**Background**

Hotels, shopping centres and trade fairs rent advertising space that comes to the visitor. Our operator wants a self-driving robot that carries an upright see-through screen along set indoor routes, talks to guests and charges itself. We need about 200 a year.

**Goals**

- A 30-inch see-through picture, 664 × 373 mm, standing upright, its centre 1.25 to 1.55 m above the floor. As little structure as possible beside the glass.
- 5.5 hours on a charge at a mean 115 W, and a full charge within 8 hours.
- At least 0.9 m/s on the level. It climbs 1:12 ramps and crosses 8 mm door sills.
- It drives along aisles 600 mm clear and turns on the spot in them.
- A push of 30 N at the height of the picture's centre, from any side or near the glass's outer edge, neither lifts a wheel nor harms the glass.
- It stops within 0.7 m from full speed on a level floor, also when power fails. A hand stop works without any program.
- It notices people, table edges and downward steps by itself.

**Constraints**

- It travels standing in a van with 1.95 m of clear height, and weighs at most 100 kg.
- It backs onto existing docks. Their two live strips are centred 93 and 119 mm above the floor and give 29.2 V, up to 5 A.
- One person can change the battery with the robot standing.
- Factory cost is at most 7,500 euros.
- The maker is a sheet-metal and machine shop. There is money for one dedicated forming tool, and two fitters do the assembly.

## Design

**A tall pane on a narrow foot**

The brief pulls two ways: a picture at eye height and a base that turns in a 600 mm aisle. A 560 mm drum would leave 20 mm a side, too little for steering error. I draw the drum at 500 mm. The dock contacts stand 5 mm proud, so it sweeps about 510 mm and keeps nearly 45 mm a side.

I plan for 80 kg, but my tally of the pieces comes nearer 87 kg. So I size the drive for 87 kg and check tipping with 80 kg. The picture's centre comes out 1408 mm up and the whole robot 1750 mm high. That passes the van standing, so the column needs no hinge.

Two driven wheels and one trailing caster would be the cheapest base. With the mass 14 mm behind the axle, a forward push of 785 N × 14 / 1408 = 8 N would tip it. To reach 30 N the axle must move 40 mm forward, and then the robot sweeps 590 mm about it. I keep the driven wheels on the centre line and put four casters at the corners, nearly as far out as they can still swivel inside the drum.

**Keeping the tyres on the floor**

Six wheels on a rigid plate would bridge a dip and hang the driven pair in the air. So each driven wheel shares a rocker with the front caster of its side. The pivot is 60 mm ahead of the axle. By the levers alone, with the casters trailing, the pivots carry 160/234 of the weight and the tyres 71/131 of that, which is 37 %, or 316 N of 853 N.

Both rockers turn on one cross shaft, which keeps the wheels parallel. Rubber buffers end their travel at 4° nose up and 5.5° down. A 12 N/mm polyurethane spring under each tail and a hydraulic damper at each nose hold back the nodding of the body. Stiffer ones would take load off the tyres, because a nod and a dip are the same movement of the rocker.

On a 1:12 ramp, starting at 0.5 m/s² with 1.5 % rolling drag, the wheels need 87 × (0.81 + 0.5) + 13 = 127 N. On a 70 mm radius that is 4.4 N m each. A geared motor would lie inboard, but only 20 mm is free between rocker and battery. I use gearless outer-rotor hub motors rated at 5 N m, 13 N m peak. At 820°/s they give 1.0 m/s.

Each wheel turns on two 6002 bearings, which share 158 N at rest, a small part of the 2,850 N static rating of each. The axle is clamped by flats in the rocker. It is hollow, so the motor lead leaves without crossing a turning part.

**Stopping without power**

A hub already filled by the motor has no room for a mechanical brake. Stopping is electrical instead. The quick stop uses 5 N m a wheel: 143 N / 87 kg = 1.6 m/s², or 0.3 m from 1 m/s. More torque is no help, as I estimate the rear casters lift from 7 N m.

If the drive loses power or reports a fault, a relay on each side puts the motor onto a resistor at once. A second relay shorts the phases about a second later. The stop button drops a latching circuit that opens the relays at once. No program takes part in this circuit. If the relays first gave the drive 1.1 s for its own quick stop, and its firmware ignored the signal, the robot would run about 1.6 m.

The resistors brake with 4.8 N m a wheel, or 137 N, at 1 m/s. That falls with the speed, and 13 N of rolling drag helps: 87 / 137 × (1 − 13 / 137 × ln(1 + 137 / 13)) = 0.49 m.

**One column beside the picture**

A transparent LCD needs a light box behind it. An OLED lights itself, so I bond one to the back of an 8 mm tempered pane. A post on each side would frame the picture. One column, 70 × 56 mm, leaves the top and one long edge bare, and hides the panel's edge board and leads.

The pane's foot is clamped in rubber over 350 mm. If the foot alone takes the 30 N push, the glass sees 30 × 807 = 24 N m on 350 × 8² / 6 = 3,730 mm³, or 6.5 MPa. Tempered glass has a characteristic strength of 120 MPa, which leaves room for the uneven share of a push near the edge and for the bolt holes. The 5 mm pads sit in 4 mm gaps. Two bolts in rubber sleeves keep the pane from sliding.

Below stands a welded frame of two 40 mm square tubes between laser-cut plates. The deck is parted along the glass, so the pane is set and clamped in the open and the deck slides in afterwards.

**A body that rolls can make**

Moulded shells would need several large tools, and the brief pays for one. So no large cover curves about more than one axis: drum and upper shell are rolled from 1.5 mm steel, and the two orange scoops are rolled to a 235 mm radius. Doubling the skin would add about 4.5 kg on the drum alone, so 1.5 mm stays.

The one mould goes to the floor of the scanner slot. It has a rounded rim and two flared camera pockets, which no sheet can follow.

The chassis is three laser-cut plates, 8, 4 and 6 mm thick, on posts and blocks cut from bar. Hubs, covers and axles are turned, and the rockers are milled from flat bar. The contact housing is printed in nylon powder, as 200 a year would not repay a second mould.

**Seeing, feeding and wiring**

A laser scanner looks through a slot 212 to 244 mm up. Five depth cameras cover what it misses: two look upward for table edges, one level ahead, one at the floor in front, and one astern for floor and dock.

The battery is lithium iron phosphate, 25.6 V and 30 Ah: 768 Wh / 115 W = 6.7 h. With 25 Ah it would be 5.6 h, and nothing left for ageing. Its forty 6 Ah cells, 33 mm thick and 71 mm long, lie end to end in two blocks of four nested rows. They take 142 × 182 × 119 mm of the 170 × 196 × 130 mm case, which leaves room for the protection board. On the dock the display is switched off, and so is the navigation computer with its scanner and depth cameras. These can take 38 W, or 38 / 29.2 = 1.3 A, and 30 / 3.7 = 8.1 h would be too long. Without them 4 A reach the cells, and 30 / 4 = 7.5 h fills them. The control board then starts the computer again. The sprung dock contacts press with 3 to 5 N each, together less than the 13 N of rolling drag, so they don't push the robot off.

Motor leads hang in slack loops from the axles. Leads that change level pass the plates in rubber grommets, and the panel and camera leads run in clips inside the column.

**Building it and getting back in**

Motors and rockers are built aside. The running gear drops onto the bottom plate, followed by the drive, middle plate, sensors and boards, and top plate. Driving and stopping can be tested on this bare chassis, with a bench supply and a loose set of buttons. Frame, upper shell, glass, deck and scoops follow.

The battery then goes in from behind, and only its stop and the rear shell follow. Two rim screws free the rear shell and two more the battery stop, and then the battery slides out.

**Check against the brief**

Three changes called for below are not yet in the model that follows, and all of them hold up its release: a safety-rated scanner, feet under the rim and brakes on the tyres.

- Picture: met, 30 inches, centre at 1408 mm, two edges bare.
- Running time: met on paper at 6.7 h with a new battery. It may age to 5.5 × 115 / 768 = 82 % of its capacity. What the brakes below take of that reserve is to be worked out.
- Charging: 7.5 h by calculation, if the electronics draw no more than 1 A on the dock; that and the taper at the end are to be tested.
- Speed: met, 1.0 m/s.
- Ramp: torque is met at 87 kg, 4.4 of 5 N m. What the changes add is to be weighed, as 97 kg would take 4.4 × 97 / 87 = 4.9 N m. The set route slows the robot to 0.1 m/s at the ramp's foot, which is to be tested.
- Sill: to be tested. I estimate that even 10 mm takes 12 N m a wheel and a friction of 0.75, close to the motor's peak.
- Aisle: met, about 510 mm swept.
- 30 N push: met for the glass and against tipping. Sideways, with the casters turned inward, a whole side lifts at no less than 785 × 111 / 1408 = 62 N. Pushed forward, the body turns about the rockers' pivots, 104 mm up, and the rear casters unload at about 785 × 74 / 1304 = 45 N. Pushed astern, with all casters turned forward, the front ones lift at about 785 × 122 × 60 / (1304 × 60 + 104 × 196) = 58 N. Whether a single caster lifts sooner under a sideways push depends on how front and rear share it, and is to be tested.
- Stopping: 0.3 m with power by calculation. About 0.5 m without it is an estimate, to be tested.
- Hand stop: about 0.5 m by calculation, without any program, to be tested.
- Sensing: not met for people, as the scanner isn't safety-rated and there is no bumper behind it. It must be a safety-rated one that opens the stop relays itself; its fit and price are to be worked out. It can't look astern, so the control board must hold backing to 0.1 m/s, a limit still to be set. Table edges and downward steps are to be tested.
- Height and mass: height met, 1750 of 1950 mm; 80 kg planned, 87 kg by tally, before the changes. These may add 13 kg at most, and only 10 kg if a start on the ramp is to stay within the motors' rated torque.
- Dock: contact heights met, 93 and 119 mm; backing onto an existing dock is to be tested.
- Battery change: four screws with the robot standing; one person doing it is to be tested.
- Cost: not costed, so the sum against 7,500 euros must be done before release. Rolled covers, a single mould and gearless wheels serve it; the safety-rated scanner, the brakes and the larger battery weigh on it.
- Assembly: whether two fitters can build 200 a year isn't shown; the hours for one robot are to be worked out.

Two weak spots must go. A steady forward push of about 68 N at picture height tips the robot, and 100 N at 1.5 m would overturn it. Feet under the drum's rim must catch it from any side, at least 100 × 1500 / 785 = 191 mm from the mass with the lean counted; their clearance over ramps and sills is to be worked out, above all astern, where the rim is only 250 − 14 = 236 mm from the mass. Without power it creeps down a ramp at about 0.2 m/s, so it must not be left on one. Each driven wheel needs a spring-applied brake on its tyre that holds more than 981 / 12 × 0.07 / 2 = 2.9 N m, enough for the 100 kg allowed; its place is to be worked out. It must close with the second relay and no sooner, even when power fails, or it would add to the resistor's braking and could lift the rear casters.

Two more stay open. Worn tyres lose grip at a ramp's foot, so the wear at which they must be changed is to be worked out. The broken edges of the large covers depend on a brushing step after cutting, which their drawings must call for.

design.py (build123d, millimetres) builds the pieces and their assembly, and ends with product, the parts list, where each made piece names the folder of its shop programs. Its other words: bodies: what moves as one, the first standing still; joins: how the copies of a body hold; joints: a tree, each at 0 in the pose drawn; stops: copies that meet at the end of a range; loops: pins that close a linkage; rolls: how it runs on the floor; springs: their two ends; cables: drawn only; order: each copy with the way it comes from, and how far; show: about six seconds of the product at work; along: threaded on before the wire is fixed; bends: pressed aside as the other moves; yearly: how many are made in a year; spec: the ratings, loads, sizes and flows of such a product; drives: what moves each axis; tolerances: datums, sizes and fits that matter, by piece. Part 1 of 4:

FILE: design.py
"""Mobile advertising robot with a 30-inch transparent OLED.

The picture faces +x, the column stands at -y, and the robot drives toward +y on two hub motors,
each of which shares a rocker with a front caster.
"""

from functools import cache
from math import asin, atan2, cos, degrees, hypot, radians, sin, sqrt, tan

from build123d import *


# ---- Skin
RADIUS, HEIGHT = 250, 1750
SKIN, SEAM, GAP = 1.5, 0.3, 1
EDGE_BREAK, SEAT_RIM = 0.2, 60  # the break on cut edges that a hand meets; a hole with a shorter rim than this is a seat, and stays square
INSIDE = RADIUS - SKIN
SNUG = INSIDE - 0.2
DRUM_Z, RING_Z, RING_H, RING_IN = 30, 298, 10, 235
RING_TOP = RING_Z + RING_H
SHELL_Z = RING_TOP + GAP
SLOT_Z, SLOT_H, SILL_R = 212, 32, 10
DECK_Z, DECK_T, DECK_HALF = 610, 3, 50
DECK_UNDER = DECK_Z - DECK_T
SHELL_TOP = DECK_UNDER - GAP
SCOOP_R, SCOOP_FLAT = 235, 16
POCKET_TURN, POCKET_R, POCKET_DROP, POCKET_TILT = 50, 222, 16, 40
FACET, POCKET_FLARE, POCKET_BLEND, EYE = (84, 28), 1.9, 8, (64, 18)
OVAL, OVAL_Z, OVAL_TURN = (105, 28), 405, -101
OVAL_T, OVAL_LAP, OVAL_BOND, OVAL_TURNS = 2, 6, 0.15, (OVAL_TURN, -OVAL_TURN)  # the oval has a twin at the front
SOCKET_Z, CONTACT_ZS, CONTACT, CONTACT_PROUD = 206, (93, 119), (40, 10), 5
RIM_SCREW_TURNS = (1.4, 178.6)
STOP_Y, MICROPHONE_Y, AERIAL_YS, BUTTON_YS = -118, -67, (-20, 25, 70), (126, 165)
LARGE_BUSH, SMALL_BUSH, BUSH_THREAD, STOP_L, BUTTON_L, MICROPHONE_L = 16, 12, 14, 32, 28, 18

# ---- Column and screen
COLUMN_HALF, COLUMN_BACK, COLUMN_EDGE, COLUMN_T, COLUMN_BEND = 35, -230, -174, 2, 1
COLUMN_TOP = HEIGHT - COLUMN_T
CAMERA_Y, CAMERA_Z, CAMERA_D = -206, 1514, 14
PANE_T, PANE_H, PANE_FROM, PANE_TO = 8, 1195, -191, 218
OLED_T, OLED_H, OLED_FROM = 3, 680, -180
PAD_T, PAD_GAP, SETTING_T = 5, 4, 3  # 40 Shore A, squeezed by a fifth: 9 to 31 % over the tolerances of glass, rubber and spacer
PANE_BOLT_YS, PANE_BOLT_Z, SLEEVE_D, SLEEVE_BORE = (-40, 100), 580, 16, 8  # the holes are drilled before tempering
JAW_X = COLUMN_HALF - COLUMN_T
PANE_X = JAW_X - PAD_GAP - PANE_T
CLAMP_X = PANE_X - PAD_GAP
LIP_W, COVER_SCREW_Y, COVER_SCREW_ZS = 20, -217, range(650, 1750, 265)
BLOCK_W, BLOCK_H, BLOCK_ZS = JAW_X - CLAMP_X, 30, range(660, 1750, 260)
BLOCK_Y = PANE_FROM - PAD_T - BLOCK_W / 2
BAR_T, BAR_YS, BAR_ZS, EDGE_PAD_W = 4, (-222, -182), (620, 1735), 8
EDGE_BOARD_Y, EDGE_BOARD_ZS, CAMERA_EARS = -200, (1110, 1400, 1660), 17
CLIP_ZS, CLIP_RISE, CAMERA_LEAD_Y, PANEL_LEAD_Y = (790, 1000, 1370), 4, -216, -191

# ---- Chassis plates and posts
BOTTOM_Z, BOTTOM_T, MIDDLE_Z, MIDDLE_T, MIDDLE_R, TOP_T = 34, 8, 193, 4, 220, 6
FLOOR, SHELF, TOP_Z = BOTTOM_Z + BOTTOM_T, MIDDLE_Z + MIDDLE_T, RING_Z - TOP_T
POST_X, POST_Y, POST_AF, POST_TAP, STUD_L, EAR_R = 55, 150, 13, 18, 13, 14
LOWER_WAYS, UPPER_WAYS = [(-110, 12), (110, 12), (-48, -192), (48, -192)], [(-92, -70), (92, -70)]
WAY_D, VENT_D, VENTS = 32, 70, [(-125, 105), (125, 105)]
CLEAR = {3: 3.4, 4: 4.5, 5: 5.5, 6: 6.6, 8: 9}  # ISO 273 medium
STANDOFF_D, STANDOFF_L, CLINCH_D = 4.2, 10, 5.4  # self-clinching M3 standoff and M4 nut

# ---- Wheels and rockers
WHEEL_R, WHEEL_X, TYRE_W = 70, 170, 42
HUB_D, HUB_BORE, HUB_DEPTH, HUB_NOSE, BOSS_D = 118, 104, 37, 50, 44
COVER_T, COVER_SCREW_R, COVER_SCREWS = 3, 55.5, 6
JOURNAL_D, BEARING_D, BEARING_W, RELIEF_D, WAVE_GAP = 15, 32, 9, 25, 1  # bearing 6002
STACK_D, STACK_Z, STACK_L, AIR_GAP = 91, 8, 22, 0.5
AXLE_END, AXLE_AF, AXLE_BORE, COLLAR_D, COLLAR_END, SEAT_D = -52, 13, 7, 20, 15, 18
JOURNAL_FIT, SEAT_FIT, TAIL_D = JOURNAL_D - 0.01, SEAT_D + 0.035, JOURNAL_D - 0.1  # g6 for the standing inner rings, s6 for the stator
BEARING_SEAT, ENCODER_RING, ENCODER_RECESS = BEARING_D - 0.02, (50, 35, 2), 1  # N7 for the turning outer rings
KEY, KEY_Z, KEYWAY_DEPTH = (14, 6), 24, 3.5  # DIN 6885 A 6 x 6 x 14
LEAD_SLOT, LEAD_SLOT_Z, HEAD_SCREW_R, HEAD_SCREW_TURNS = (9, 6), 9, 21, (140, 220)
CASTER_X, FRONT_CASTER_Y, REAR_CASTER_Y, CASTER_R, CASTER_TRAIL = 130, 150, -155, 25, 19
CASTER_H, CASTER_PLATE, CASTER_HOLES, WELL_R = 68, 2.5, 38, 50
# The rockers put 37 % of the weight on the tyres, and the tyres' own push adds to that: a 10 mm sill takes a friction of 0.75 and 12 N m a wheel.
# Stiffer springs or dampers would unload the tyres; these keep their grip at the foot of a 1:12 ramp, which is taken at 0.1 m/s
PIVOT_Y, PIVOT_Z, NOSE_DOWN, NOSE_UP = 60, 104, -5.5, 4
CARRIER_W, CARRIER_YS, CARRIER_T, CARRIER_R, PIVOT_BOSS = 50, (-56, 178), 24, 5, 32
TAIL_STEP_Y, TAIL_STEP = -30, 2  # the tail's underside is stepped up over its buffer and spring
SHAFT_D, SHAFT_PLAY, PIVOT_D, PIVOT_PLAY, END_PLAY = 20, 0.04, 16, 0.05, 0.2
BUSH_D, BUSH_L, BUSH_RIM, BUSH_FLANGE, END_WASHER_T = 18, 16, 24, 1, 2
PIVOT_BLOCK, PIVOT_BLOCK_X, PIVOT_BLOCK_PITCH, SET_SCREW_L = 40, 83, 24, 10
CAP, CAP_HOLES = (36, 44, 10), (18, 28)
BUFFER_D, BUFFER_H, BUFFER_STUD, BUFFER_Y, BUFFER_POST_L = 20, 20, 8, -46, 70
LOWER_BUFFER_X, SPRING_X, SPRING_H = 120, 144, 29  # the spring's free height, 1 more than it is fitted
DAMPER_Y, DAMPER_ZS, DAMPER_D, DAMPER_L, DAMPER_NECK, DAMPER_STROKE, ROD_D, ROD_L = 150, (80, 181), 18, 58, 11, 20, 6, 62
DAMPER_EYE, DAMPER_LUG, DAMPER_LUG_PITCH = (16, 11.6), (20, 40, 20), 24
PIN_D, PIN_L, PIN_HEAD, PIN_THREAD = 8, 12, (13, 5.5), 11  # shoulder screw ISO 7379 8 x 12, M6
BRIDGE_T, BRIDGE_W, BRIDGE_ARM, BRIDGE_POST = 8, 54, 22, (-24, -35)
RISER, RISER_Y, RISER_HOLES = 40, -82, 24
BRIDGE_TOP, CARRIER_SIDE = CASTER_H + BRIDGE_T, CARRIER_W / 2

# ---- Battery, charging and electronics
BATTERY, BATTERY_PLAY, BATTERY_PLUG_X, FOAM, FOAM_GAP = (170, 196, 130), 4, -48, (100, 40, 15), 10
BATTERY_Y = PIVOT_Y - PIVOT_BLOCK / 2 - BATTERY[1] / 2
STRAP_T, STRAP_W, STRAP_END, STRAP_HOLES, STRAP_FOAM = 3, 50, 109, (202, 28), (60, 40, 6)
KEEPER_T, KEEPER_W, KEEPER_H, KEEPER_END, KEEPER_FEET = 4, 110, 54, -238, [(-43, -215), (43, -215)]
KEEPER_Y = BATTERY_Y - BATTERY[1] / 2 - FOAM_GAP
DRIVE, DRIVE_Y, DRIVE_Z, DRIVE_HOLES = (150, 97, 31), 88, 125, (140, 84)
ANGLE_T, ANGLE_H, ANGLE_FOOT, ANGLE_FEET = 4, 132, 30, [(-40, 107), (40, 107)]
RELAY, RELAY_X, RELAY_YS, RELAY_HOLES, RESISTOR, RESISTOR_AT = (22, 28, 36), 160, (0, 56), 38, (22, 28, 15), (150, -84)
FAN_Y, FAN_H, GUARD_T, SPEAKER_Y, GRILLE_HOLES = 151, 15, 1.5, 213, 50
HOUSING_W, HOUSING_FRONT, HOUSING_BACK, HOUSING_T, HOUSING_WALL = 54, -240, -212, 2.7, 10
HOUSING_FEET, HOUSING_FOOT_T, GUSSET, LID_T, LID_SCREW_X = [(-18, -200), (18, -200)], 6, 26, 3, 20
CONTACT_TRAVEL, CONTACT_EAR, CONTACT_PLAY, WAVE_T = 5, 4, 2.5, 0.5
TERMINAL_T, TERMINAL_REACH, TERMINAL_L, LID_SLOT = 0.8, 7, 12, (22, 11)
SOCKET_R, SOCKET_T, SOCKET_W, SOCKET_HOLE, SOCKET_FEET = 247.5, 2, 32, 16.5, [(-9, -208), (9, -208)]
CONTACT_SPRING_X, CONTACT_SPRING_L, CONTACT_SPRING_D, CONTACT_SPRING_WIRE = 15, 17, 5, 0.4
SCANNER_Y, SCANNER_D, SCANNER_HOLES, WALL_APEX, SILL_T, WALL_T, WALL_H, DRAFT = 180, 72, 40, 135, 2.5, 3, SLOT_H - 0.8, 0.6
SILL_FEET, SILL_EAR_R, BOSS_R, ROOF_LAP = [(s * x, y) for s in (1, -1) for x, y in ((70, 83), (182, 23))], 12, 4.7, 6
ROOF_NOTCH, SPRUE_Y, SPRUE_D = (96, 200), 132, 5
SILL_BLEND, ROOT_BLEND = SILL_T / 2, 0.7  # inside corners between walls, and at the roots of back wall, ears and bosses
EYE_BACK, BRACKET_T, BRACKET_W, BRACKET_R, BRACKET_PITCH = 21, 2, 40, 177, 24
STAND_Y, STAND_W, STAND_TIP, STAND_HOLES = 213, 24, 19, [(-14, 0), (-28, 0)]
REAR_STAND_Y, REAR_STAND_HOLES, REAR_EYE_Y, REAR_EYE_Z, REAR_TILT = -186, [(-13, -6), (-13, 6)], -224, 420, 25
COMPUTER_Y, COMPUTER_HOLES, GYRO_AT, GYRO_HOLES = 20, (134, 32), (182, -36), 42
BOARD_T, BOARD_INSET = 1.6, 5
POWER_BOARD, POWER_MIDDLE, POWER_AT, CONTROL_BOARD, CONTROL_AT = (160, 140), (0, 20), (0, -126), (80, 60), (132, -100)
BOARD_Z, FUSE_PEG = MIDDLE_Z + STANDOFF_L, (-51.6, -28.25)
POWER_PLUGS = {"battery": (-70, -24), "display": (-70, -3), "drive": (-70, 18), "switch": (-54, -20), "stop": (-62, 80), "reset": (-51, 80), "run": (-36, 80),
               "left brake": (-21.5, 80), "right brake": (-10, 80), "computer": (68, 69), "media": (68, 30), "router": (68, 12), "link": (68, -10),
               "fan": (68, -32), "dock": (28, -43), "socket": (54, -43)}
CONTROL_PLUGS = {"link": (-34, 5), "bus": (-20, 24), "gyroscope": (18, 24), "light": (34, 8), "host": (34, -8)}

# ---- Fastening of the covers
LUG_T, LUG_W, LUG_R, LUG_HOLE = 4, 18, 220, 5
SKIRT_LUGS, REAR_LUGS, BROW_LUGS, SHELL_LUGS = (78, 102), (250, 290), (15, 65, 115, 165), (45, 135, 225, 315)
TONGUE, TONGUE_ZS, TONGUE_SHIFT, RIM_TONGUE = (24, 30), (170, 274), 3, (24, 14)
RIM_Z, RIM_FLAT = BOTTOM_Z + BOTTOM_T / 2, sqrt(INSIDE**2 - (RIM_TONGUE[0] / 2) ** 2) - SKIN
RING_SCREW_R, RING_SCREW_TURNS, HOOP_R = 242, (30, 90, 150), 223.8
SPACER_D, SPACER_L = 7.1, 18  # self-clinching M4 standoff; it keeps the lugs 2 clear of the acrylic
SHELL_LUG_Z = TOP_Z + SPACER_L
RIB_T, RIB_Y, RIB_DEPTH, RIB_SPAN = 2, 110, 18, (19, 70)
LEG_T, LEG_W, LEG_X, LEG_Y, LEG_SCREW_Z, CLEAT_T, CLEAT_L = 3, 30, 180, -20, 274, 4, 28
CLEAT_HOLES = [(-19, -8), (-19, 8)]
HOOK_T, HOOK_Y, HOOK_W, HOOK_TOP, HOOK_SLOT, HOOK_EAR, HOOK_LIFT = 3, 128, 5, 580, (6, 8), (20, 24), 12

# ---- Upper frame
BASE_T, BASE_HALF, BASE_R, UPRIGHT, UPRIGHT_WALL, UPRIGHT_Y = 6, 66, 214, 40, 4, 185
HEAD_Z, HEAD_T, HEAD_HALF, HEAD_YS, HEAD_WAYS = 522, 8, 44, (-236, 224), [(-12, -112), (-12, 100)]
HEAD_TOP, BASE_TOP = HEAD_Z + HEAD_T, RING_Z + BASE_T
FOOT_T, FOOT_FRONT, FOOT_BOLTS = 10, -142, [(x, y) for y in (-216, -152) for x in (-14, 14)]
COLUMN_Z = HEAD_TOP + FOOT_T
JAW_T, FOOT_BAR_T, JAW_H, JAW_FROM, RAIL_H, JAW_SCREW_H, JAW_SCREW_YS = 6, 8, 73, -136, 20, 12, range(-109, 200, 60)
JAW_L, JAW_Y, PANE_Z = PANE_TO - JAW_FROM, (PANE_TO + JAW_FROM) / 2, HEAD_TOP + RAIL_H + SETTING_T
PILLAR_D, PILLAR_X, PILLAR_YS, FOOT_PAD_H, FOOT_PAD_ZS = 12, -32, (-134, -88, 50, 206), 6, (559, 598)
MEDIA_TRAY, TRAY_T, MEDIA_Z, MEDIA_TRAY_HOLES = (400, 170), 6, 415, (2 * UPRIGHT_Y, 130)
MEDIA_Y, MEDIA_HOLES, DRIVER_Y, DRIVER_HOLES = 75, (136, 92), -75, (120, 134)
CONVERTER_Y, CONVERTER_HOLES, ROUTER_Y, ROUTER_HOLES = 120, (40, 140), -75, (60, 82)

UP, DOWN, RIGHT, LEFT, AHEAD, ASTERN = (0, 0, 1), (0, 0, -1), (1, 0, 0), (-1, 0, 0), (0, 1, 0), (0, -1, 0)
STANDING = (Align.CENTER, Align.CENTER, Align.MIN)
HANGING = (Align.CENTER, Align.CENTER, Align.MAX)


# ---------------------------------------------------------------- Places and patterns


def grid(width, length, about=(0, 0)):
    return [(about[0] + i * width / 2, about[1] + j * length / 2) for i in (1, -1) for j in (1, -1)]


def polar(radius, turns):
    return [(radius * cos(radians(a)), radius * sin(radians(a))) for a in turns]


def at(x, y, z, facing=UP):
    """A place whose z axis points along facing; on a wall its y axis is upright."""
    across = RIGHT if facing[2] else Vector(UP).cross(Vector(facing))
    return Plane((x, y, z), x_dir=across, z_dir=facing).location


def on_skin(turn, z, radius=RADIUS):
    return Rot(0, 0, turn) * at(radius, 0, z, RIGHT)


def flat(place, points):
    return [tuple((place * Pos(*p)).position)[:2] for p in points]


def board_holes(size, about=(0, 0)):
    return grid(size[0] - 2 * BOARD_INSET, size[1] - 2 * BOARD_INSET, about)


def pair(x, y):
    return [(x, y), (-x, y)]


SIDES = (Location(), Rot(0, 0, 180))
HUBS = [side * Pos(WHEEL_X, 0, WHEEL_R) * Rot(0, 90, 0) for side in SIDES]
FRONT_POSTS, PIVOT_BLOCKS = pair(POST_X, POST_Y), pair(PIVOT_BLOCK_X, PIVOT_Y)
REAR_POSTS = pair(CASTER_X + BRIDGE_POST[0], REAR_CASTER_Y + BRIDGE_POST[1])
UPPER_POSTS, BUFFERS, RISERS = PIVOT_BLOCKS + REAR_POSTS, pair(CASTER_X, BUFFER_Y), pair(CASTER_X, RISER_Y)
PIVOT_FEET = [(x, y + s * PIVOT_BLOCK_PITCH / 2) for x, y in PIVOT_BLOCKS for s in (1, -1)]
RISER_FEET = [p for riser in RISERS for p in grid(RISER_HOLES, RISER_HOLES, riser)]
LOWER_BUFFERS, ROCKER_SPRINGS = pair(LOWER_BUFFER_X, BUFFER_Y), pair(SPRING_X, BUFFER_Y)
DAMPER_X = CASTER_X - CARRIER_SIDE - PIN_L / 2
DAMPERS, DAMPER_LUGS = pair(DAMPER_X, DAMPER_Y), pair(DAMPER_X - (PIN_L + DAMPER_LUG[0]) / 2, DAMPER_Y)
DAMPER_FEET = [(x, y + s * DAMPER_LUG_PITCH / 2) for x, y in DAMPER_LUGS for s in (1, -1)]
STRAP_FEET = grid(*STRAP_HOLES, (0, BATTERY_Y))
RELAY_FEET = [p for y in RELAY_YS for p in grid(2 * RELAY_X, RELAY_HOLES, (0, y))] + grid(2 * RESISTOR_AT[0], RELAY_HOLES, (0, RESISTOR_AT[1]))
FRAME_BOLTS = [p for y in (POST_Y, PIVOT_Y, -POST_Y) for p in pair(POST_X, y)]
CASTERS = [(x, y) for x in (CASTER_X, -CASTER_X) for y in (FRONT_CASTER_Y, REAR_CASTER_Y)]
BRIDGES = [Pos(*CASTERS[1], CASTER_H), Pos(*CASTERS[3], BRIDGE_TOP) * Rot(0, 180, 0)]
HOOK_SLOTS = grid(2 * HEAD_HALF, 2 * HOOK_Y)
GRILLES = [(0, FAN_Y), (0, SPEAKER_Y)]
GYRO_FEET = [(GYRO_AT[0], GYRO_AT[1] + s * GYRO_HOLES / 2) for s in (1, -1)]
POWER_HOLES = board_holes(POWER_BOARD, POWER_MIDDLE)
POWER_HOLES += [(0, y) for _, y in POWER_HOLES[:2]]
CONTROL_HOLES = board_holes(CONTROL_BOARD)
BOARD_POSTS = flat(Pos(POWER_AT), POWER_HOLES) + flat(Pos(CONTROL_AT), CONTROL_HOLES)
RING_SCREWS = polar(RING_SCREW_R, [a + half for half in (0, 180) for a in RING_SCREW_TURNS])
LEGS = [Pos(s * LEG_X, LEG_Y, 0) * side for s, side in zip((1, -1), SIDES)]
SCOOP_X, SCOOP_Z = DECK_HALF + SCOOP_R, DECK_UNDER - SCOOP_FLAT


def pocket(turn):
    """The facet of a camera pocket, from the slot's floor; z is the line of sight."""
    return Rot(0, 0, turn) * Pos(POCKET_R, 0, -POCKET_DROP) * Rot(0, -POCKET_TILT, 0) * at(0, 0, 0, RIGHT)


POCKET_TURNS = (POCKET_TURN, 180 - POCKET_TURN)
POCKETS = [pocket(turn) for turn in POCKET_TURNS]
EYES = [Pos(0, 0, SLOT_Z) * facet for facet in POCKETS]
BRACKETS = [Rot(0, 0, turn) * Pos(BRACKET_R, 0, SHELF) for turn in POCKET_TURNS]
BRACKET_HOLES = [(0, -BRACKET_PITCH / 2), (0, BRACKET_PITCH / 2)]
EYE_HOLES = [(u, v) for v, u in BRACKET_HOLES]
# The floor camera has the same bracket, upside down on the slot's roof. It looks out through the slot at the floor from 0.1 to 1.1 m ahead
ROOF_Z = SLOT_Z + SLOT_H
FLOOR_BRACKET = Rot(0, 0, 90) * Pos(BRACKET_R, 0, ROOF_Z + SKIN + BRACKET_T) * Rot(180, 0, 0)
FLOOR_EYE, ROOF_NUTS = FLOOR_BRACKET * BRACKETS[0].inverse() * EYES[0], flat(FLOOR_BRACKET, BRACKET_HOLES)
# A camera stands on end behind each oval inset. The front one looks level along the way, into the gap between the two upward cameras, for seats and
# table edges. The rear one looks down; it finds the dock and sees the floor from 0.2 m astern
OVAL_X = RADIUS * cos(radians(OVAL_TURN))
STAND, REAR_STAND = Pos(OVAL_X, STAND_Y, BASE_TOP) * Rot(0, 0, 90), Pos(OVAL_X, REAR_STAND_Y, BASE_TOP) * Rot(0, 0, -90)
FRONT_EYE = at(OVAL_X, STAND_Y + BRACKET_T / 2 + EYE_BACK, OVAL_Z, AHEAD) * Rot(0, 0, 90)
REAR_EYE = at(OVAL_X, REAR_EYE_Y, REAR_EYE_Z, ASTERN) * Rot(REAR_TILT, 0, 90)


# ---------------------------------------------------------------- Sections that several pieces share


def folded(line, thickness, radius):
    """The section of a sheet that is bent along this middle line, with this inside radius."""
    points = [Vector(p) for p in line]
    lefts = [Vector(UP).cross(b - a).normalized() for a, b in zip(points, points[1:])]
    mitres = [(a + b) * (thickness / 2 / (1 + a.dot(b))) for a, b in zip([lefts[0], *lefts], [*lefts, lefts[-1]])]
    with BuildSketch() as section:
        with BuildLine():
            Polyline([p + m for p, m in zip(points, mitres)] + [p - m for p, m in zip(points, mitres)][::-1], close=True)
        make_face()
        for corner, mitre, before, after in zip(points[1:], mitres[1:], lefts, lefts[1:]):
            inward = mitre if before.cross(after).Z > 0 else -mitre
            fillet(section.vertices().sort_by_distance(corner + inward)[0], radius)
            fillet(section.vertices().sort_by_distance(corner - inward)[0], radius + thickness)
    return section.sketch


def hat(half_inside, under, end, thickness):
    """The middle line of a hat section that stands on its flanges."""
    x, z = half_inside + thickness / 2, thickness / 2
    return [(-end, z), (-x, z), (-x, under + z), (x, under + z), (x, z), (end, z)]


def turned(*outline):
    """Half the section of a round piece, from (diameter, z) corners."""
    with BuildSketch(Plane.XZ) as section:
        with BuildLine():
            Polyline([(d / 2, z) for d, z in outline], close=True)
        make_face()
    return section.sketch


def half_ring(outer, inner):
    with BuildSketch() as section:
        Circle(outer)
        Circle(inner, mode=Mode.SUBTRACT)
        with Locations((0, SEAM / 2)):
            Rectangle(3 * outer, 2 * outer, align=(Align.CENTER, Align.MIN), mode=Mode.INTERSECT)
    return section.sketch


def ring(outer, inner, height):
    with BuildPart() as part:
        Cylinder(outer / 2, height, align=STANDING)
        Hole(inner / 2)
    return part.part


def slab(length, width, thickness):
    with BuildPart() as part:
        Box(length, width, thickness, align=STANDING)
    return part.part


def round_faces(solid, radius):
    return [f for f in solid.faces().filter_by(GeomType.CYLINDER) if abs(f.radius - radius) < 0.01]


def cut_edges(sheet, thickness, seat_rim=SEAT_RIM):
    """The edges that the laser leaves on both sides of a sheet."""
    sides = sheet.faces().filter_by(lambda face: face.area > thickness * sum(edge.length for edge in face.edges()) / 2)
    return sides.wires().filter_by(lambda rim: rim.length > seat_rim).edges()


def brushed(blank, thickness, seat_rim=SEAT_RIM):
    """A laser-cut piece whose edges the deburring brushes have broken."""
    with BuildPart() as part:
        add(blank)
        chamfer(cut_edges(part.part, thickness, seat_rim), EDGE_BREAK)
    return part.part


def dish(wall=0):
    """The flared hollow of a camera pocket, or with wall the body behind it."""
    with BuildPart() as part:
        for depth in (-wall, 36):
            grow = 2 * (POCKET_FLARE * depth + wall * hypot(1, POCKET_FLARE))
            with BuildSketch(Plane.XY.offset(depth)):
                SlotOverall(FACET[0] + grow, FACET[1] + grow)
        loft(ruled=True)
        fillet(part.faces().sort_by(Axis.Z)[0].edges(), POCKET_BLEND + wall)
    return part.part


@cache
def saddle(top):
    """The room that upper shell, scoops and deck enclose, from the shell's lower edge."""
    with BuildPart() as part:
        Cylinder(RADIUS, top - SHELL_Z, align=STANDING, rotation=(0, 0, 180))
        with BuildSketch(Plane.XZ):
            with Locations((SCOOP_X, SCOOP_Z - SHELL_Z), (-SCOOP_X, SCOOP_Z - SHELL_Z)):
                Circle(SCOOP_R + SKIN, mode=Mode.ADD)
                Rectangle(2 * (SCOOP_R + SKIN), 2 * SCOOP_R, align=(Align.CENTER, Align.MIN))
        extrude(amount=2 * RADIUS, both=True, mode=Mode.SUBTRACT)
    return part.part


# ---------------------------------------------------------------- Drum, light ring and upper body


def rear_shell_blank():
    with BuildPart() as part:
        extrude(half_ring(RADIUS, INSIDE).rotate(Axis.Z, 180), RING_Z - GAP - DRUM_Z, dir=UP)
        with BuildSketch(Plane.XZ):
            with Locations((0, SOCKET_Z - DRUM_Z)):
                Circle(11)
            with Locations([(0, z - DRUM_Z) for z in CONTACT_ZS]):
                RectangleRounded(CONTACT[0] + 2 * CONTACT_PLAY, CONTACT[1] + 2 * CONTACT_PLAY, 2)
        extrude(amount=RADIUS + 1, mode=Mode.SUBTRACT)
    return part.part


def make_rear_shell():
    return brushed(rear_shell_blank(), SKIN)


def front_skirt_blank():
    with BuildPart() as former:
        Cylinder(INSIDE, SLOT_Z - SILL_R - 2 * SEAM - DRUM_Z, align=STANDING, rotation=(0, 0, -90))
        split(bisect_by=Plane.XZ.offset(-SEAM / 2), keep=Keep.BOTTOM)
        with Locations([Pos(0, 0, -DRUM_Z) * eye for eye in EYES]):
            add(dish(), mode=Mode.SUBTRACT)
    with BuildPart() as part:
        thicken(round_faces(former.part, INSIDE), SKIN)
        with Locations([on_skin(a, RIM_Z - DRUM_Z) for a in RIM_SCREW_TURNS]):
            Hole(CLEAR[4] / 2, 2 * SKIN)
    return part.part


def make_front_skirt():
    return brushed(front_skirt_blank(), SKIN)


def front_brow_blank():
    with BuildPart() as part:
        extrude(half_ring(RADIUS, INSIDE), RING_Z - GAP - ROOF_Z, dir=UP)
    return part.part


def make_front_brow():
    return brushed(front_brow_blank(), SKIN)


def scan_field(behind=0):
    """The plan of what lies ahead of the slot's V-shaped back wall, or of a line so far behind its face."""
    slope = (WALL_APEX - SEAM) / RADIUS
    apex, reach = WALL_APEX - behind * hypot(1, slope), RADIUS + 20
    with BuildSketch() as field:
        Polygon((0, apex), (reach, apex - slope * reach), (reach, reach), (-reach, reach), (-reach, apex - slope * reach), align=None)
    return field.sketch


def sill_dome(under=0, depth=SILL_R):
    """The solid under the slot's floor and its rounded edge, or under a face so far inside them."""
    with BuildPart() as part:
        with Locations((0, 0, -under)):
            Cylinder(RADIUS - under, 2 * depth, align=HANGING, rotation=(0, 0, -90))
        fillet(part.edges().sort_by(Axis.Z)[-1], SILL_R - under)
        split(bisect_by=Plane.XY.offset(-depth))
    return part.part


def sill_floor(under=0):
    """The dome less the camera pockets, whose rims are rounded: with half the wall inside, and one wall more outside."""
    with BuildPart() as part:
        add(sill_dome(under))
        with Locations(POCKETS):
            add(dish(under), mode=Mode.SUBTRACT)
        fillet(part.edges().filter_by(GeomType.HYPERBOLA).group_by(Axis.Z, tol_digits=2)[-1], SILL_BLEND + SILL_T - under)
    return part.part


@cache
def make_scanner_sill():
    """Floor and back wall of the scanner slot, with the pockets of the depth cameras; z = 0 is the floor."""
    foot, parting = SHELF - SLOT_Z, Plane.XY.offset(-SILL_T / 2)
    with BuildPart() as bowls:
        with Locations(POCKETS):
            add(dish(SILL_T))
            add(dish(), mode=Mode.SUBTRACT)
        with Locations((0, 0, -SILL_R)):
            Cylinder(SNUG, 60, align=HANGING, rotation=(0, 0, -90), mode=Mode.INTERSECT)
    with BuildSketch(parting) as wall:
        add(scan_field(WALL_T - 0.5))
        with Locations((0, SPRUE_Y)):
            Circle(SPRUE_D / 2 + (WALL_H + SILL_T / 2) * tan(radians(DRAFT)))  # a post behind the wall takes the sprue
        add(scan_field(-0.5), mode=Mode.SUBTRACT)
        Circle(SNUG, mode=Mode.INTERSECT)
        fillet(wall.vertices().filter_by(lambda v: 1 < abs(v.X) < SPRUE_D), SILL_BLEND)
    with BuildPart() as part:
        add(sill_floor())
        add(sill_floor(SILL_T), mode=Mode.SUBTRACT)
        extrude(scan_field(), 2 * SILL_R, both=True, mode=Mode.INTERSECT)
        add(bowls.part)
        for facet in POCKETS:
            with BuildSketch(Plane(facet * Pos(0, 1.5, SILL_T))):
                SlotOverall(*EYE)
            extrude(amount=4 * SILL_T, dir=DOWN, mode=Mode.SUBTRACT)
        extrude(wall.sketch, WALL_H + SILL_T / 2, dir=UP, taper=DRAFT)
        extrude(wall.sketch, -foot - SILL_T / 2, dir=DOWN, taper=DRAFT)
        with BuildSketch():
            with Locations(SILL_FEET):
                Circle(SILL_EAR_R)
            add(scan_field(1), mode=Mode.SUBTRACT)
        extrude(amount=SILL_T, dir=DOWN)
        fillet(part.edges(Select.NEW).filter_by(lambda e: e.length > SILL_EAR_R), ROOT_BLEND)
        with Locations(SILL_FEET):
            with Locations((0, 0, -SILL_T)):
                Cone(BOSS_R - 0.2, BOSS_R, -foot - SILL_T, align=HANGING)
            Cone(2.9, 2.7, -foot, align=HANGING, mode=Mode.SUBTRACT)
        with Locations((0, SCANNER_Y, 0)):
            Hole(SCANNER_D / 2 + 1, SILL_T)
        with BuildSketch(Plane.XZ):
            with Locations((0, foot)):
                Trapezoid(24, 11, 80, align=(Align.CENTER, Align.MIN))
        extrude(amount=-SCANNER_Y, mode=Mode.SUBTRACT)  # way for the scanner's lead
        roots = part.edges().filter_by(lambda e: e.length > RADIUS).filter_by_position(Axis.Z, -SILL_T - 0.1, 0.1)
        fillet(roots + part.edges().filter_by(GeomType.CIRCLE).filter_by(lambda e: abs(e.radius - BOSS_R) < 0.01), ROOT_BLEND)
    return part.part


def make_slot_roof():
    with BuildPart() as part:
        with BuildSketch():
            add(half_ring(INSIDE, WALL_APEX / 2))
            add(scan_field(ROOF_LAP), mode=Mode.INTERSECT)
            with Locations((0, ROOF_NOTCH[1])):
                RectangleRounded(ROOF_NOTCH[0], RADIUS, 4, align=(Align.CENTER, Align.MIN), mode=Mode.SUBTRACT)
            with Locations(ROOF_NUTS):
                Circle(CLINCH_D / 2, mode=Mode.SUBTRACT)
        extrude(amount=SKIN)
    return part.part


def bracket_line():
    """The middle line of a camera bracket, from its screws; the leg lies behind the camera."""
    sight = Vector(cos(radians(POCKET_TILT)), sin(radians(POCKET_TILT)))
    uphill = Vector(-sight.Y, sight.X)
    seat = Vector(POCKET_R - BRACKET_R, SLOT_Z - POCKET_DROP - SHELF) - sight * (EYE_BACK + BRACKET_T / 2)
    knee, tip = seat + uphill * ((BRACKET_T / 2 - seat.Y) / uphill.Y), seat - uphill * 9
    return [(-8, BRACKET_T / 2), (knee.X, knee.Y), (tip.X, tip.Y)]


def make_camera_bracket():
    with BuildPart() as part:
        extrude(Plane.XZ * folded(bracket_line(), BRACKET_T, BRACKET_T), BRACKET_W / 2, both=True)
        with Locations(BRACKET_HOLES):
            Hole(CLEAR[4] / 2)
        with Locations(BRACKETS[0].inverse() * EYES[0] * Pos(0, 0, -EYE_BACK)), Locations(EYE_HOLES):
            Hole(CLEAR[3] / 2, BRACKET_T)
    return part.part


STAND_LINE = [(STAND_HOLES[1][0] - 7, BRACKET_T / 2), (0, BRACKET_T / 2), (0, OVAL_Z - BASE_TOP + STAND_TIP)]


def rear_stand_line():
    """The middle line of the rear camera's stand, from its heel; the upper part leans outward."""
    sight = Vector(cos(radians(REAR_TILT)), -sin(radians(REAR_TILT)))
    uphill = Vector(-sight.Y, sight.X)
    seat = Vector(REAR_STAND_Y - REAR_EYE_Y, REAR_EYE_Z - BASE_TOP) - sight * (EYE_BACK + BRACKET_T / 2)
    knee, tip = seat - uphill * (seat.X / uphill.X), seat + uphill * STAND_TIP
    return [(REAR_STAND_HOLES[0][0] - 7, BRACKET_T / 2), (0, BRACKET_T / 2), (0, knee.Y), (tip.X, tip.Y)]


def camera_stand(line, holes, eye):
    with BuildPart() as part:
        extrude(Plane.XZ * folded(line, BRACKET_T, BRACKET_T), STAND_W / 2, both=True)
        with Locations([(u, v, BRACKET_T) for u, v in holes]):
            Hole(CLEAR[4] / 2, BRACKET_T)
        with Locations(eye * Pos(0, 0, -EYE_BACK)), Locations(EYE_HOLES):
            Hole(CLEAR[3] / 2, BRACKET_T)
    return part.part


def make_camera_stand():
    return camera_stand(STAND_LINE, STAND_HOLES, STAND.inverse() * FRONT_EYE)


def make_rear_camera_stand():
    return camera_stand(rear_stand_line(), REAR_STAND_HOLES, REAR_STAND.inverse() * REAR_EYE)


def lug(hole):
    with BuildPart() as part:
        with BuildSketch() as outline:
            with Locations((15, 0)):
                RectangleRounded(48, LUG_W, 4)
            with Locations((-LUG_R, 0)):
                Circle(INSIDE, mode=Mode.INTERSECT)
            Circle(hole / 2, mode=Mode.SUBTRACT)
        extrude(outline.sketch, LUG_T)
    return part.part


def make_drum_lug():
    return lug(4)


def make_shell_lug():
    return lug(LUG_HOLE)


def make_seam_tongue():
    with BuildPart() as part:
        with BuildSketch():
            RectangleRounded(*TONGUE, 3)
        extrude(amount=SKIN)
    return part.part


def make_rim_tongue():
    """Lies between skirt and bottom plate under a rim screw, so that these two screws free the rear shell."""
    with BuildPart() as part:
        with BuildSketch():
            RectangleRounded(*RIM_TONGUE, 2)
            with Locations((RIM_FLAT * tan(radians(RIM_SCREW_TURNS[0])), 0)):
                Circle(LUG_HOLE / 2, mode=Mode.SUBTRACT)
        extrude(amount=SKIN)
    return part.part


def make_light_ring():
    with BuildPart() as part:
        extrude(half_ring(RADIUS, RING_IN), RING_H, dir=UP)
        with Locations(polar(RING_SCREW_R, RING_SCREW_TURNS)):
            Hole(2)
    return part.part


def make_strip_hoop():
    return ring(2 * (HOOP_R + SKIN), 2 * HOOP_R, SHELL_LUG_Z - RING_Z)


def upper_shell_blank():
    with BuildPart() as part:
        thicken(round_faces(saddle(SHELL_TOP), RADIUS), -SKIN)
        with BuildSketch(*[Plane(on_skin(turn, OVAL_Z - SHELL_Z)) for turn in OVAL_TURNS]):
            SlotOverall(*OVAL, rotation=90)
        extrude(amount=2 * SKIN, both=True, mode=Mode.SUBTRACT)
    return part.part


def upper_shell_quarter(turn):
    """A cheek or a low side of the upper shell, from one diagonal to the next, with its cut edges broken."""
    with BuildPart() as part:
        add(upper_shell_blank())
        Box(2 * RADIUS, 2 * RADIUS, 2 * DECK_Z, align=(Align.MIN, Align.MIN, Align.CENTER), rotation=(0, 0, turn), mode=Mode.INTERSECT)
        chamfer(cut_edges(part.part, SKIN).filter_by(lambda edge: abs(abs(edge.center().X) - abs(edge.center().Y)) > 0.01), EDGE_BREAK)
    return part.part


def make_upper_shell():
    first, *others = [upper_shell_quarter(turn) for turn in range(45, 360, 90)]
    with BuildPart() as part:
        add(first.fuse(*others, tol=0.002))
    return part.part


OVAL_R = INSIDE - OVAL_BOND - OVAL_T


def make_oval_inset():
    """A depth camera's tinted window, bonded behind the shell's opening; z is the axis of the shell."""
    with BuildPart() as part:
        with BuildSketch(Plane.YZ):
            SlotOverall(OVAL[0] + 2 * OVAL_LAP, OVAL[1] + 2 * OVAL_LAP, rotation=90)
        extrude(amount=RADIUS)
        Cylinder(OVAL_R + OVAL_T, 2 * OVAL[0], rotation=(0, 0, 180), mode=Mode.INTERSECT)
        Cylinder(OVAL_R, 2 * OVAL[0], rotation=(0, 0, 180), mode=Mode.SUBTRACT)
    return part.part


def scoop_blank():
    seat = [f for f in saddle(DECK_Z).faces() if f.bounding_box().min.X > DECK_HALF / 2]
    with BuildPart() as part:
        thicken(seat, SKIN)
    return part.part


def make_scoop():
    return brushed(scoop_blank(), SKIN)


def make_scoop_rib():
    """A former under the scoop, which holds its curve; the origin is the centre of that curve."""
    with BuildPart() as part:
        with BuildSketch():
            Circle(SCOOP_R + SKIN + RIB_DEPTH)
            Circle(SCOOP_R + SKIN, mode=Mode.SUBTRACT)
            Polygon((0, 0), *polar(2 * SCOOP_R, [180 + a for a in RIB_SPAN]), align=None, mode=Mode.INTERSECT)
        extrude(amount=RIB_T)
    return part.part


def make_scoop_hook():
    """Drops into a slot of the frame head, and its slanted tip draws the scoop's top edge in; the origin is the centre of the scoop's curve."""
    outer = HEAD_HALF + HOOK_SLOT[0] / 2 - SEAM
    inner, under, tip = outer - HOOK_W, HEAD_TOP + 4, HEAD_Z - 1
    with BuildPart() as part:
        with BuildSketch():
            with Locations((-SCOOP_X, -SCOOP_Z)):
                Polygon((inner, tip), (inner + HOOK_W / 2, tip), (outer, tip + 4), (outer, under), (2 * DECK_HALF, under), (2 * DECK_HALF, HOOK_TOP),
                        (inner, HOOK_TOP), align=None)
            Circle(SCOOP_R + SKIN, mode=Mode.SUBTRACT)
        extrude(amount=HOOK_T)
    return part.part


def leg_line():
    """The middle line of a scoop's leg, from its screw; the upper flange lies along the scoop."""
    middle = SCOOP_R + SKIN + LEG_T / 2
    slope = asin((SCOOP_X - LEG_X + 9) / middle)
    touch = Vector(SCOOP_X - LEG_X - middle * sin(slope), SCOOP_Z - LEG_SCREW_Z - middle * cos(slope))
    uphill = Vector(-cos(slope), sin(slope))
    knee, tip = touch + uphill * ((LEG_T / 2 - touch.X) / uphill.X), touch + uphill * 11
    return [(LEG_T / 2, -11), (knee.X, knee.Y), (tip.X, tip.Y)]


def make_scoop_leg():
    with BuildPart() as part:
        extrude(Plane.XZ * folded(leg_line(), LEG_T, LEG_T), LEG_W / 2, both=True)
        with BuildSketch(Plane.YZ):
            SlotCenterToCenter(4, CLEAR[4], rotation=90)  # sets the scoop down on the shell
        extrude(amount=LEG_T, mode=Mode.SUBTRACT)
    return part.part


CLEAT_LINE = [(-CLEAT_L, -CLEAT_T / 2), (-CLEAT_T / 2, -CLEAT_T / 2), (-CLEAT_T / 2, -CLEAT_L)]


def make_scoop_cleat():
    with BuildPart() as part:
        extrude(Plane.XZ * folded(CLEAT_LINE, CLEAT_T, CLEAT_T), LEG_W / 2, both=True)
        with Locations(*CLEAT_HOLES, at(0, 0, LEG_SCREW_Z - TOP_Z, RIGHT)):
            Hole(2, CLEAT_T)
    return part.part


DECK_SEAM_X = PANE_X + PANE_T + 2 * GAP  # the deck parts along the pane's slot, so that it goes on after the glass is clamped


def deck_plan(left, right):
    """What lies of the deck between two values of x."""
    with BuildSketch() as plan:
        Circle(RADIUS)
        with Locations(((left + right) / 2, 0)):
            Rectangle(right - left, 3 * RADIUS, mode=Mode.INTERSECT)
        with Locations((COLUMN_T / 2, (COLUMN_BACK + COLUMN_EDGE) / 2)):
            Rectangle(2 * COLUMN_HALF - COLUMN_T + 2 * GAP, COLUMN_EDGE - COLUMN_BACK + 2 * GAP, mode=Mode.SUBTRACT)
    return plan.sketch


def deck_blank():
    """Slides in from the left, round column and pane."""
    with BuildPart() as part:
        with BuildSketch():
            add(deck_plan(SKIN + SEAM - DECK_HALF, DECK_SEAM_X - SEAM))
            with Locations((PANE_X - 2 * GAP, PANE_FROM - 2 * GAP)):
                RectangleRounded(DECK_HALF, PANE_TO - PANE_FROM + 4 * GAP, 1, align=Align.MIN, mode=Mode.SUBTRACT)
            with Locations([(0, y) for y in (STOP_Y, *BUTTON_YS)]):
                Circle(LARGE_BUSH / 2 + 0.2, mode=Mode.SUBTRACT)
            with Locations([(0, y) for y in (MICROPHONE_Y, *AERIAL_YS)]):
                Circle(SMALL_BUSH / 2 + 0.2, mode=Mode.SUBTRACT)
        extrude(amount=DECK_T)
    return part.part


def make_deck():
    return brushed(deck_blank(), DECK_T)


def deck_strip_blank():
    """The deck in front of the picture; it is welded to the right scoop and goes on with it."""
    with BuildPart() as part:
        extrude(deck_plan(DECK_SEAM_X, DECK_HALF - SKIN), DECK_T)
    return part.part


def make_deck_strip():
    return brushed(deck_strip_blank(), DECK_T)


def make_deck_pillar():
    with BuildPart() as part:
        Cylinder(PILLAR_D / 2, DECK_UNDER - HEAD_TOP, align=STANDING)
        Cylinder(3, POST_TAP, align=STANDING, mode=Mode.SUBTRACT)
    return part.part


# ---------------------------------------------------------------- Chassis


def bottom_plate_blank():
    with BuildPart() as part:
        with BuildSketch():
            Circle(SNUG)
            Rectangle(2 * RIM_FLAT, 3 * RADIUS, mode=Mode.INTERSECT)
            with Locations([Pos(x, y) * Rot(0, 0, degrees(atan2(y, x))) * Pos(WELL_R, 0) for x, y in CASTERS]):
                SlotCenterToCenter(2 * WELL_R, 2 * WELL_R, mode=Mode.SUBTRACT)
            with PolarLocations(WHEEL_X + TYRE_W / 2 - 2, 2):
                RectangleRounded(TYRE_W + 12, 2 * WHEEL_R + 4, 5, mode=Mode.SUBTRACT)
            with PolarLocations(WHEEL_X - 3, 2):
                RectangleRounded(2 * HUB_NOSE + 14, CAP[1] + 8, 5, mode=Mode.SUBTRACT)
            with Locations(GRILLES), GridLocations(16, 0, 3, 1):
                SlotOverall(40, 8, rotation=90, mode=Mode.SUBTRACT)
        extrude(amount=BOTTOM_T)
        with Locations(FRONT_POSTS + PIVOT_FEET + HOUSING_FEET):
            Hole(CLEAR[6] / 2)
        with Locations(polar(LUG_R, SKIRT_LUGS)):
            Hole(LUG_HOLE / 2)
        with Locations(ANGLE_FEET):
            Hole(CLEAR[4] / 2)
        with Locations(RISER_FEET + STRAP_FEET + KEEPER_FEET + LOWER_BUFFERS + ROCKER_SPRINGS):
            Hole(3)
        with Locations([p for g in GRILLES for p in grid(GRILLE_HOLES, GRILLE_HOLES, g)]):
            Hole(2)
        with Locations([on_skin(a, BOTTOM_T / 2, SNUG) for a in RIM_SCREW_TURNS]):
            Hole(2, 13)
    return part.part


def make_bottom_plate():
    """Brushed after drilling, so the rims of its holes are broken too."""
    return brushed(bottom_plate_blank(), BOTTOM_T, seat_rim=0)


def make_middle_plate():
    with BuildPart() as part:
        with BuildSketch():
            Circle(MIDDLE_R)
            with Locations(REAR_POSTS):
                Circle(EAR_R)
            with Locations([Rot(0, 0, a) * Pos(MIDDLE_R, 0) for a in POCKET_TURNS]):
                RectangleRounded(64, 112, 6, mode=Mode.SUBTRACT)
            for holes, size in (
                (LOWER_WAYS, WAY_D),
                (FRONT_POSTS + UPPER_POSTS + BUFFERS + DAMPER_FEET, CLEAR[6]),
                (grid(SCANNER_HOLES, SCANNER_HOLES, (0, SCANNER_Y)), CLEAR[3]),
                (BOARD_POSTS, STANDOFF_D),
                (SILL_FEET + GYRO_FEET + RELAY_FEET + SOCKET_FEET + grid(*COMPUTER_HOLES, (0, COMPUTER_Y)), 4),
                ([p for bracket in BRACKETS for p in flat(bracket, BRACKET_HOLES)], 4),
            ):
                with Locations(holes):
                    Circle(size / 2, mode=Mode.SUBTRACT)
        extrude(amount=MIDDLE_T)
    return part.part


def make_top_plate():
    with BuildPart() as part:
        with BuildSketch():
            Circle(INSIDE - 0.5)
            with Locations([leg * Pos(10, 0) for leg in LEGS]):
                RectangleRounded(24, LEG_W + 6, 3, mode=Mode.SUBTRACT)
            for holes, size in (
                (UPPER_WAYS, WAY_D),
                (VENTS, VENT_D),
                (UPPER_POSTS, CLEAR[6]),
                (polar(LUG_R, BROW_LUGS), LUG_HOLE),
                ([p for leg in LEGS for p in flat(leg, CLEAT_HOLES)], CLEAR[4]),
                (FRAME_BOLTS, 6),
                (polar(LUG_R, SHELL_LUGS), SPACER_D),
                (RING_SCREWS, 3),
            ):
                with Locations(holes):
                    Circle(size / 2, mode=Mode.SUBTRACT)
        extrude(amount=TOP_T)
    return part.part


POST_LENGTHS = {"Lower post": MIDDLE_Z - FLOOR, "Caster post": MIDDLE_Z - BRIDGE_TOP, "Buffer post": BUFFER_POST_L}


def hexagon_post(length):
    with BuildPart() as part:
        with BuildSketch():
            RegularPolygon(POST_AF / 2, 6, major_radius=False)
        extrude(amount=length)
        with Locations(at(0, 0, 0, DOWN), at(0, 0, length)):
            Hole(3, POST_TAP)
    return part.part


def make_lower_post():
    return hexagon_post(POST_LENGTHS["Lower post"])


def make_caster_post():
    return hexagon_post(POST_LENGTHS["Caster post"])


def make_buffer_post():
    return hexagon_post(POST_LENGTHS["Buffer post"])


def make_upper_post():
    with BuildPart() as part:
        with BuildSketch():
            RegularPolygon(POST_AF / 2, 6, major_radius=False)
        extrude(amount=TOP_Z - SHELF)
        revolve(turned((0, 0), (4.6, 0), (4.6, -2), (6, -2), (6, 0.8 - STUD_L), (4.4, -STUD_L), (0, -STUD_L)), Axis.Z)
        with Locations((0, 0, TOP_Z - SHELF)):
            Hole(3, POST_TAP)
    return part.part

def make_caster_bridge():
    """Spans a rear well from its riser to its post; the origin is on the caster's axis. The left one is turned over."""
    riser, arm = RISER_Y - REAR_CASTER_Y, Vector(BRIDGE_POST)
    with BuildPart() as part:
        with BuildSketch():
            with Locations((0, -BRIDGE_W / 2)):
                RectangleRounded(BRIDGE_W, BRIDGE_W / 2 + riser + RISER / 2, 6, align=(Align.CENTER, Align.MIN))
            SlotCenterPoint(arm / 2, arm, BRIDGE_ARM)
        extrude(amount=BRIDGE_T)
        with Locations(*grid(RISER_HOLES, RISER_HOLES, (0, riser)), BRIDGE_POST):
            Hole(CLEAR[6] / 2)
        with Locations(grid(CASTER_HOLES, CASTER_HOLES)):
            Hole(2.5)
    return part.part


def make_bridge_riser():
    with BuildPart() as part:
        Box(RISER, RISER, CASTER_H - FLOOR, align=STANDING)
        with Locations(grid(RISER_HOLES, RISER_HOLES)):
            Hole(CLEAR[6] / 2)
    return part.part


ANGLE_LINE = [(DRIVE_Y - ANGLE_T / 2, ANGLE_H), (DRIVE_Y - ANGLE_T / 2, ANGLE_T / 2), (DRIVE_Y + ANGLE_FOOT, ANGLE_T / 2)]
STRAP_LINE = hat(BATTERY[0] / 2 + BATTERY_PLAY, BATTERY[2] + BATTERY_PLAY, STRAP_END, STRAP_T)
KEEPER_LINE = [(KEEPER_END, KEEPER_T / 2), (KEEPER_Y - KEEPER_T / 2, KEEPER_T / 2), (KEEPER_Y - KEEPER_T / 2, KEEPER_H)]
SOCKET_LINE = [(SOCKET_T / 2 - SOCKET_R, SOCKET_Z - MIDDLE_Z + 14), (SOCKET_T / 2 - SOCKET_R, -SOCKET_T / 2), (SOCKET_FEET[0][1] + 7, -SOCKET_T / 2)]
HOUSING_Z = FLOOR + KEEPER_T


def make_drive_bracket():
    with BuildPart() as part:
        extrude(Plane.YZ * folded(ANGLE_LINE, ANGLE_T, ANGLE_T), DRIVE[0] / 2 + 2, both=True)
        with Locations([at(x, DRIVE_Y, z, AHEAD) for x, z in grid(*DRIVE_HOLES, (0, DRIVE_Z - FLOOR))] + [at(x, y, ANGLE_T) for x, y in ANGLE_FEET]):
            Hole(2, ANGLE_T)
    return part.part


def make_battery_stop():
    """Presses the battery against the pivot blocks and carries the dock contacts. With it off, the battery slides out astern."""
    with BuildPart() as part:
        extrude(Plane.YZ * folded(KEEPER_LINE, KEEPER_T, KEEPER_T), KEEPER_W / 2, both=True)
        with Locations(KEEPER_FEET):
            Hole(CLEAR[6] / 2)
        with Locations(HOUSING_FEET):
            Hole(2)
    return part.part


def make_socket_bracket():
    """Keeps the charge socket and its lead on the chassis when the rear shell comes off; z = 0 is the middle plate's underside."""
    with BuildPart() as part:
        extrude(Plane.YZ * folded(SOCKET_LINE, SOCKET_T, SOCKET_T / 2), SOCKET_W / 2, both=True)
        with Locations(SOCKET_FEET):
            Hole(CLEAR[4] / 2)
        with Locations(at(0, -SOCKET_R, SOCKET_Z - MIDDLE_Z, ASTERN)):
            Hole(SOCKET_HOLE / 2, SOCKET_T)
    return part.part


def make_battery_strap():
    with BuildPart() as part:
        extrude(Plane.XZ * folded(STRAP_LINE, STRAP_T, STRAP_T), STRAP_W / 2, both=True)
        with Locations(grid(*STRAP_HOLES)):
            Hole(CLEAR[6] / 2)
    return part.part


def make_battery_pad():
    return slab(*FOAM)


def make_strap_pad():
    """Takes up the battery's tolerance and swelling."""
    return slab(*STRAP_FOAM)


def make_contact_housing():
    """Two sleeves between cheeks guide the charge contacts; y = 0 is its back and z = 0 its foot."""
    depth, levels = HOUSING_BACK - HOUSING_FRONT, [(0, z - HOUSING_Z) for z in CONTACT_ZS]
    sleeve, screws = CONTACT[1] + 0.6 + 2 * HOUSING_T, [(x, sum(CONTACT_ZS) / 2 - HOUSING_Z) for x in (-LID_SCREW_X, LID_SCREW_X)]
    with BuildPart() as part:
        with BuildSketch(Plane.XZ):
            with GridLocations(HOUSING_W - HOUSING_T, 0, 2, 1):
                Rectangle(HOUSING_T, levels[1][1], align=(Align.CENTER, Align.MIN))
            Rectangle(HOUSING_W, HOUSING_FOOT_T, align=(Align.CENTER, Align.MIN))
            with Locations(levels):
                Rectangle(HOUSING_W, sleeve)
                Rectangle(CONTACT[0] + 0.6, CONTACT[1] + 0.6, mode=Mode.SUBTRACT)
        extrude(amount=depth)
        with BuildSketch(Plane.XZ):
            with Locations(screws):
                Rectangle(10, 12)
        extrude(amount=12)
        Box(HOUSING_W, GUSSET, HOUSING_FOOT_T, align=(Align.CENTER, Align.MIN, Align.MIN))
        with BuildSketch(*[Plane.YZ.offset(x) for x in (-HOUSING_W / 2, HOUSING_W / 2 - HOUSING_T)]):
            Polygon((0, HOUSING_FOOT_T), (GUSSET, HOUSING_FOOT_T), (0, HOUSING_FOOT_T + GUSSET), align=None)
        extrude(amount=HOUSING_T)
        with BuildSketch(Plane.XZ):
            with Locations(levels):
                Rectangle(CONTACT[0] + 2 * CONTACT_EAR + 0.6, CONTACT[1] + 0.6)
        extrude(amount=depth - HOUSING_WALL, mode=Mode.SUBTRACT)
        with Locations([at(x, 0, z, AHEAD) for x, z in screws]):
            Hole(1.15, 9)
        with Locations([(x, y - HOUSING_BACK) for x, y in HOUSING_FEET]):
            Hole(CLEAR[4] / 2)
    return part.part


def make_contact_lid():
    pitch = CONTACT_ZS[1] - CONTACT_ZS[0]
    with BuildPart() as part:
        with BuildSketch():
            RectangleRounded(HOUSING_W, 2 * pitch, 3)
            with GridLocations(0, pitch, 1, 2):
                SlotOverall(*LID_SLOT, mode=Mode.SUBTRACT)
            with GridLocations(2 * LID_SCREW_X, 0, 2, 1):
                Circle(CLEAR[3] / 2, mode=Mode.SUBTRACT)
        extrude(amount=LID_T)
    return part.part


CONTACT_TAIL = HOUSING_BACK - CONTACT_TRAVEL


def make_charge_contact():
    """y = 0 is its tail, which takes the terminal screw and two springs."""
    with BuildPart() as part:
        with BuildSketch() as outline:
            Rectangle(CONTACT[0], CONTACT_TAIL + RADIUS + CONTACT_PROUD, align=(Align.CENTER, Align.MAX))
            fillet(outline.vertices().group_by(Axis.Y)[0], 5)
            Rectangle(CONTACT[0] + 2 * CONTACT_EAR, CONTACT_TAIL - HOUSING_FRONT - HOUSING_WALL, align=(Align.CENTER, Align.MAX))
        extrude(amount=CONTACT[1])
        with Locations([at(x, 0, CONTACT[1] / 2, AHEAD) for x in (-CONTACT_SPRING_X, CONTACT_SPRING_X)]):
            Hole(CONTACT_SPRING_D / 2 + 0.25, CONTACT_SPRING_L - CONTACT_TRAVEL)
        with Locations(at(0, 0, CONTACT[1] / 2, AHEAD)):
            Hole(2, 10)
    return part.part


def make_contact_spring():
    return ring(CONTACT_SPRING_D, CONTACT_SPRING_D - 2 * CONTACT_SPRING_WIRE, CONTACT_SPRING_L)


def bare_board(size, holes, middle=(0, 0)):
    with BuildPart() as part:
        with BuildSketch():
            with Locations(middle):
                Rectangle(*size)
            with Locations(holes):
                Circle(1.6, mode=Mode.SUBTRACT)
        extrude(amount=BOARD_T)
    return part.part


def make_power_board():
    with BuildPart() as part:
        add(bare_board(POWER_BOARD, POWER_HOLES, POWER_MIDDLE))
        with Locations(FUSE_PEG):
            Hole(1.2)
    return part.part


def make_control_board():
    return bare_board(CONTROL_BOARD, CONTROL_HOLES)


# ---------------------------------------------------------------- Rockers

SHOULDER_X, SHAFT_END = (CASTER_X + s * (CARRIER_SIDE + BUSH_FLANGE + END_PLAY) for s in (-1, 1))
SHAFT_FIT, PIVOT_FIT = SHAFT_D - SHAFT_PLAY, PIVOT_D - PIVOT_PLAY
SHAFT_TIP = [(PIVOT_FIT - 2, SHAFT_END), (PIVOT_FIT, SHAFT_END - 1), (PIVOT_FIT, SHOULDER_X), (SHAFT_FIT - 0.6, SHOULDER_X), (SHAFT_FIT, SHOULDER_X - 0.3)]
GROOVE_W, GROOVE_DEPTH, CARRIER_TAP, BOSS_TOP = TAIL_D + 0.1, WHEEL_R + AXLE_AF / 2 - CASTER_H, 14, PIVOT_Z - CASTER_H + PIVOT_BOSS / 2
CARRIER_HOLES = grid(*CAP_HOLES) + grid(CASTER_HOLES, CASTER_HOLES, (0, FRONT_CASTER_Y))


def make_pivot_shaft():
    """One shaft for both rockers keeps the wheels parallel; z = 0 is its middle."""
    with BuildPart() as part:
        revolve(turned((0, SHAFT_END), *SHAFT_TIP, *[(d, -z) for d, z in SHAFT_TIP[::-1]], (0, -SHAFT_END)), Axis.Z)
        with Locations(at(0, 0, SHAFT_END), at(0, 0, -SHAFT_END, DOWN)):
            Hole(3, POST_TAP)
    return part.part
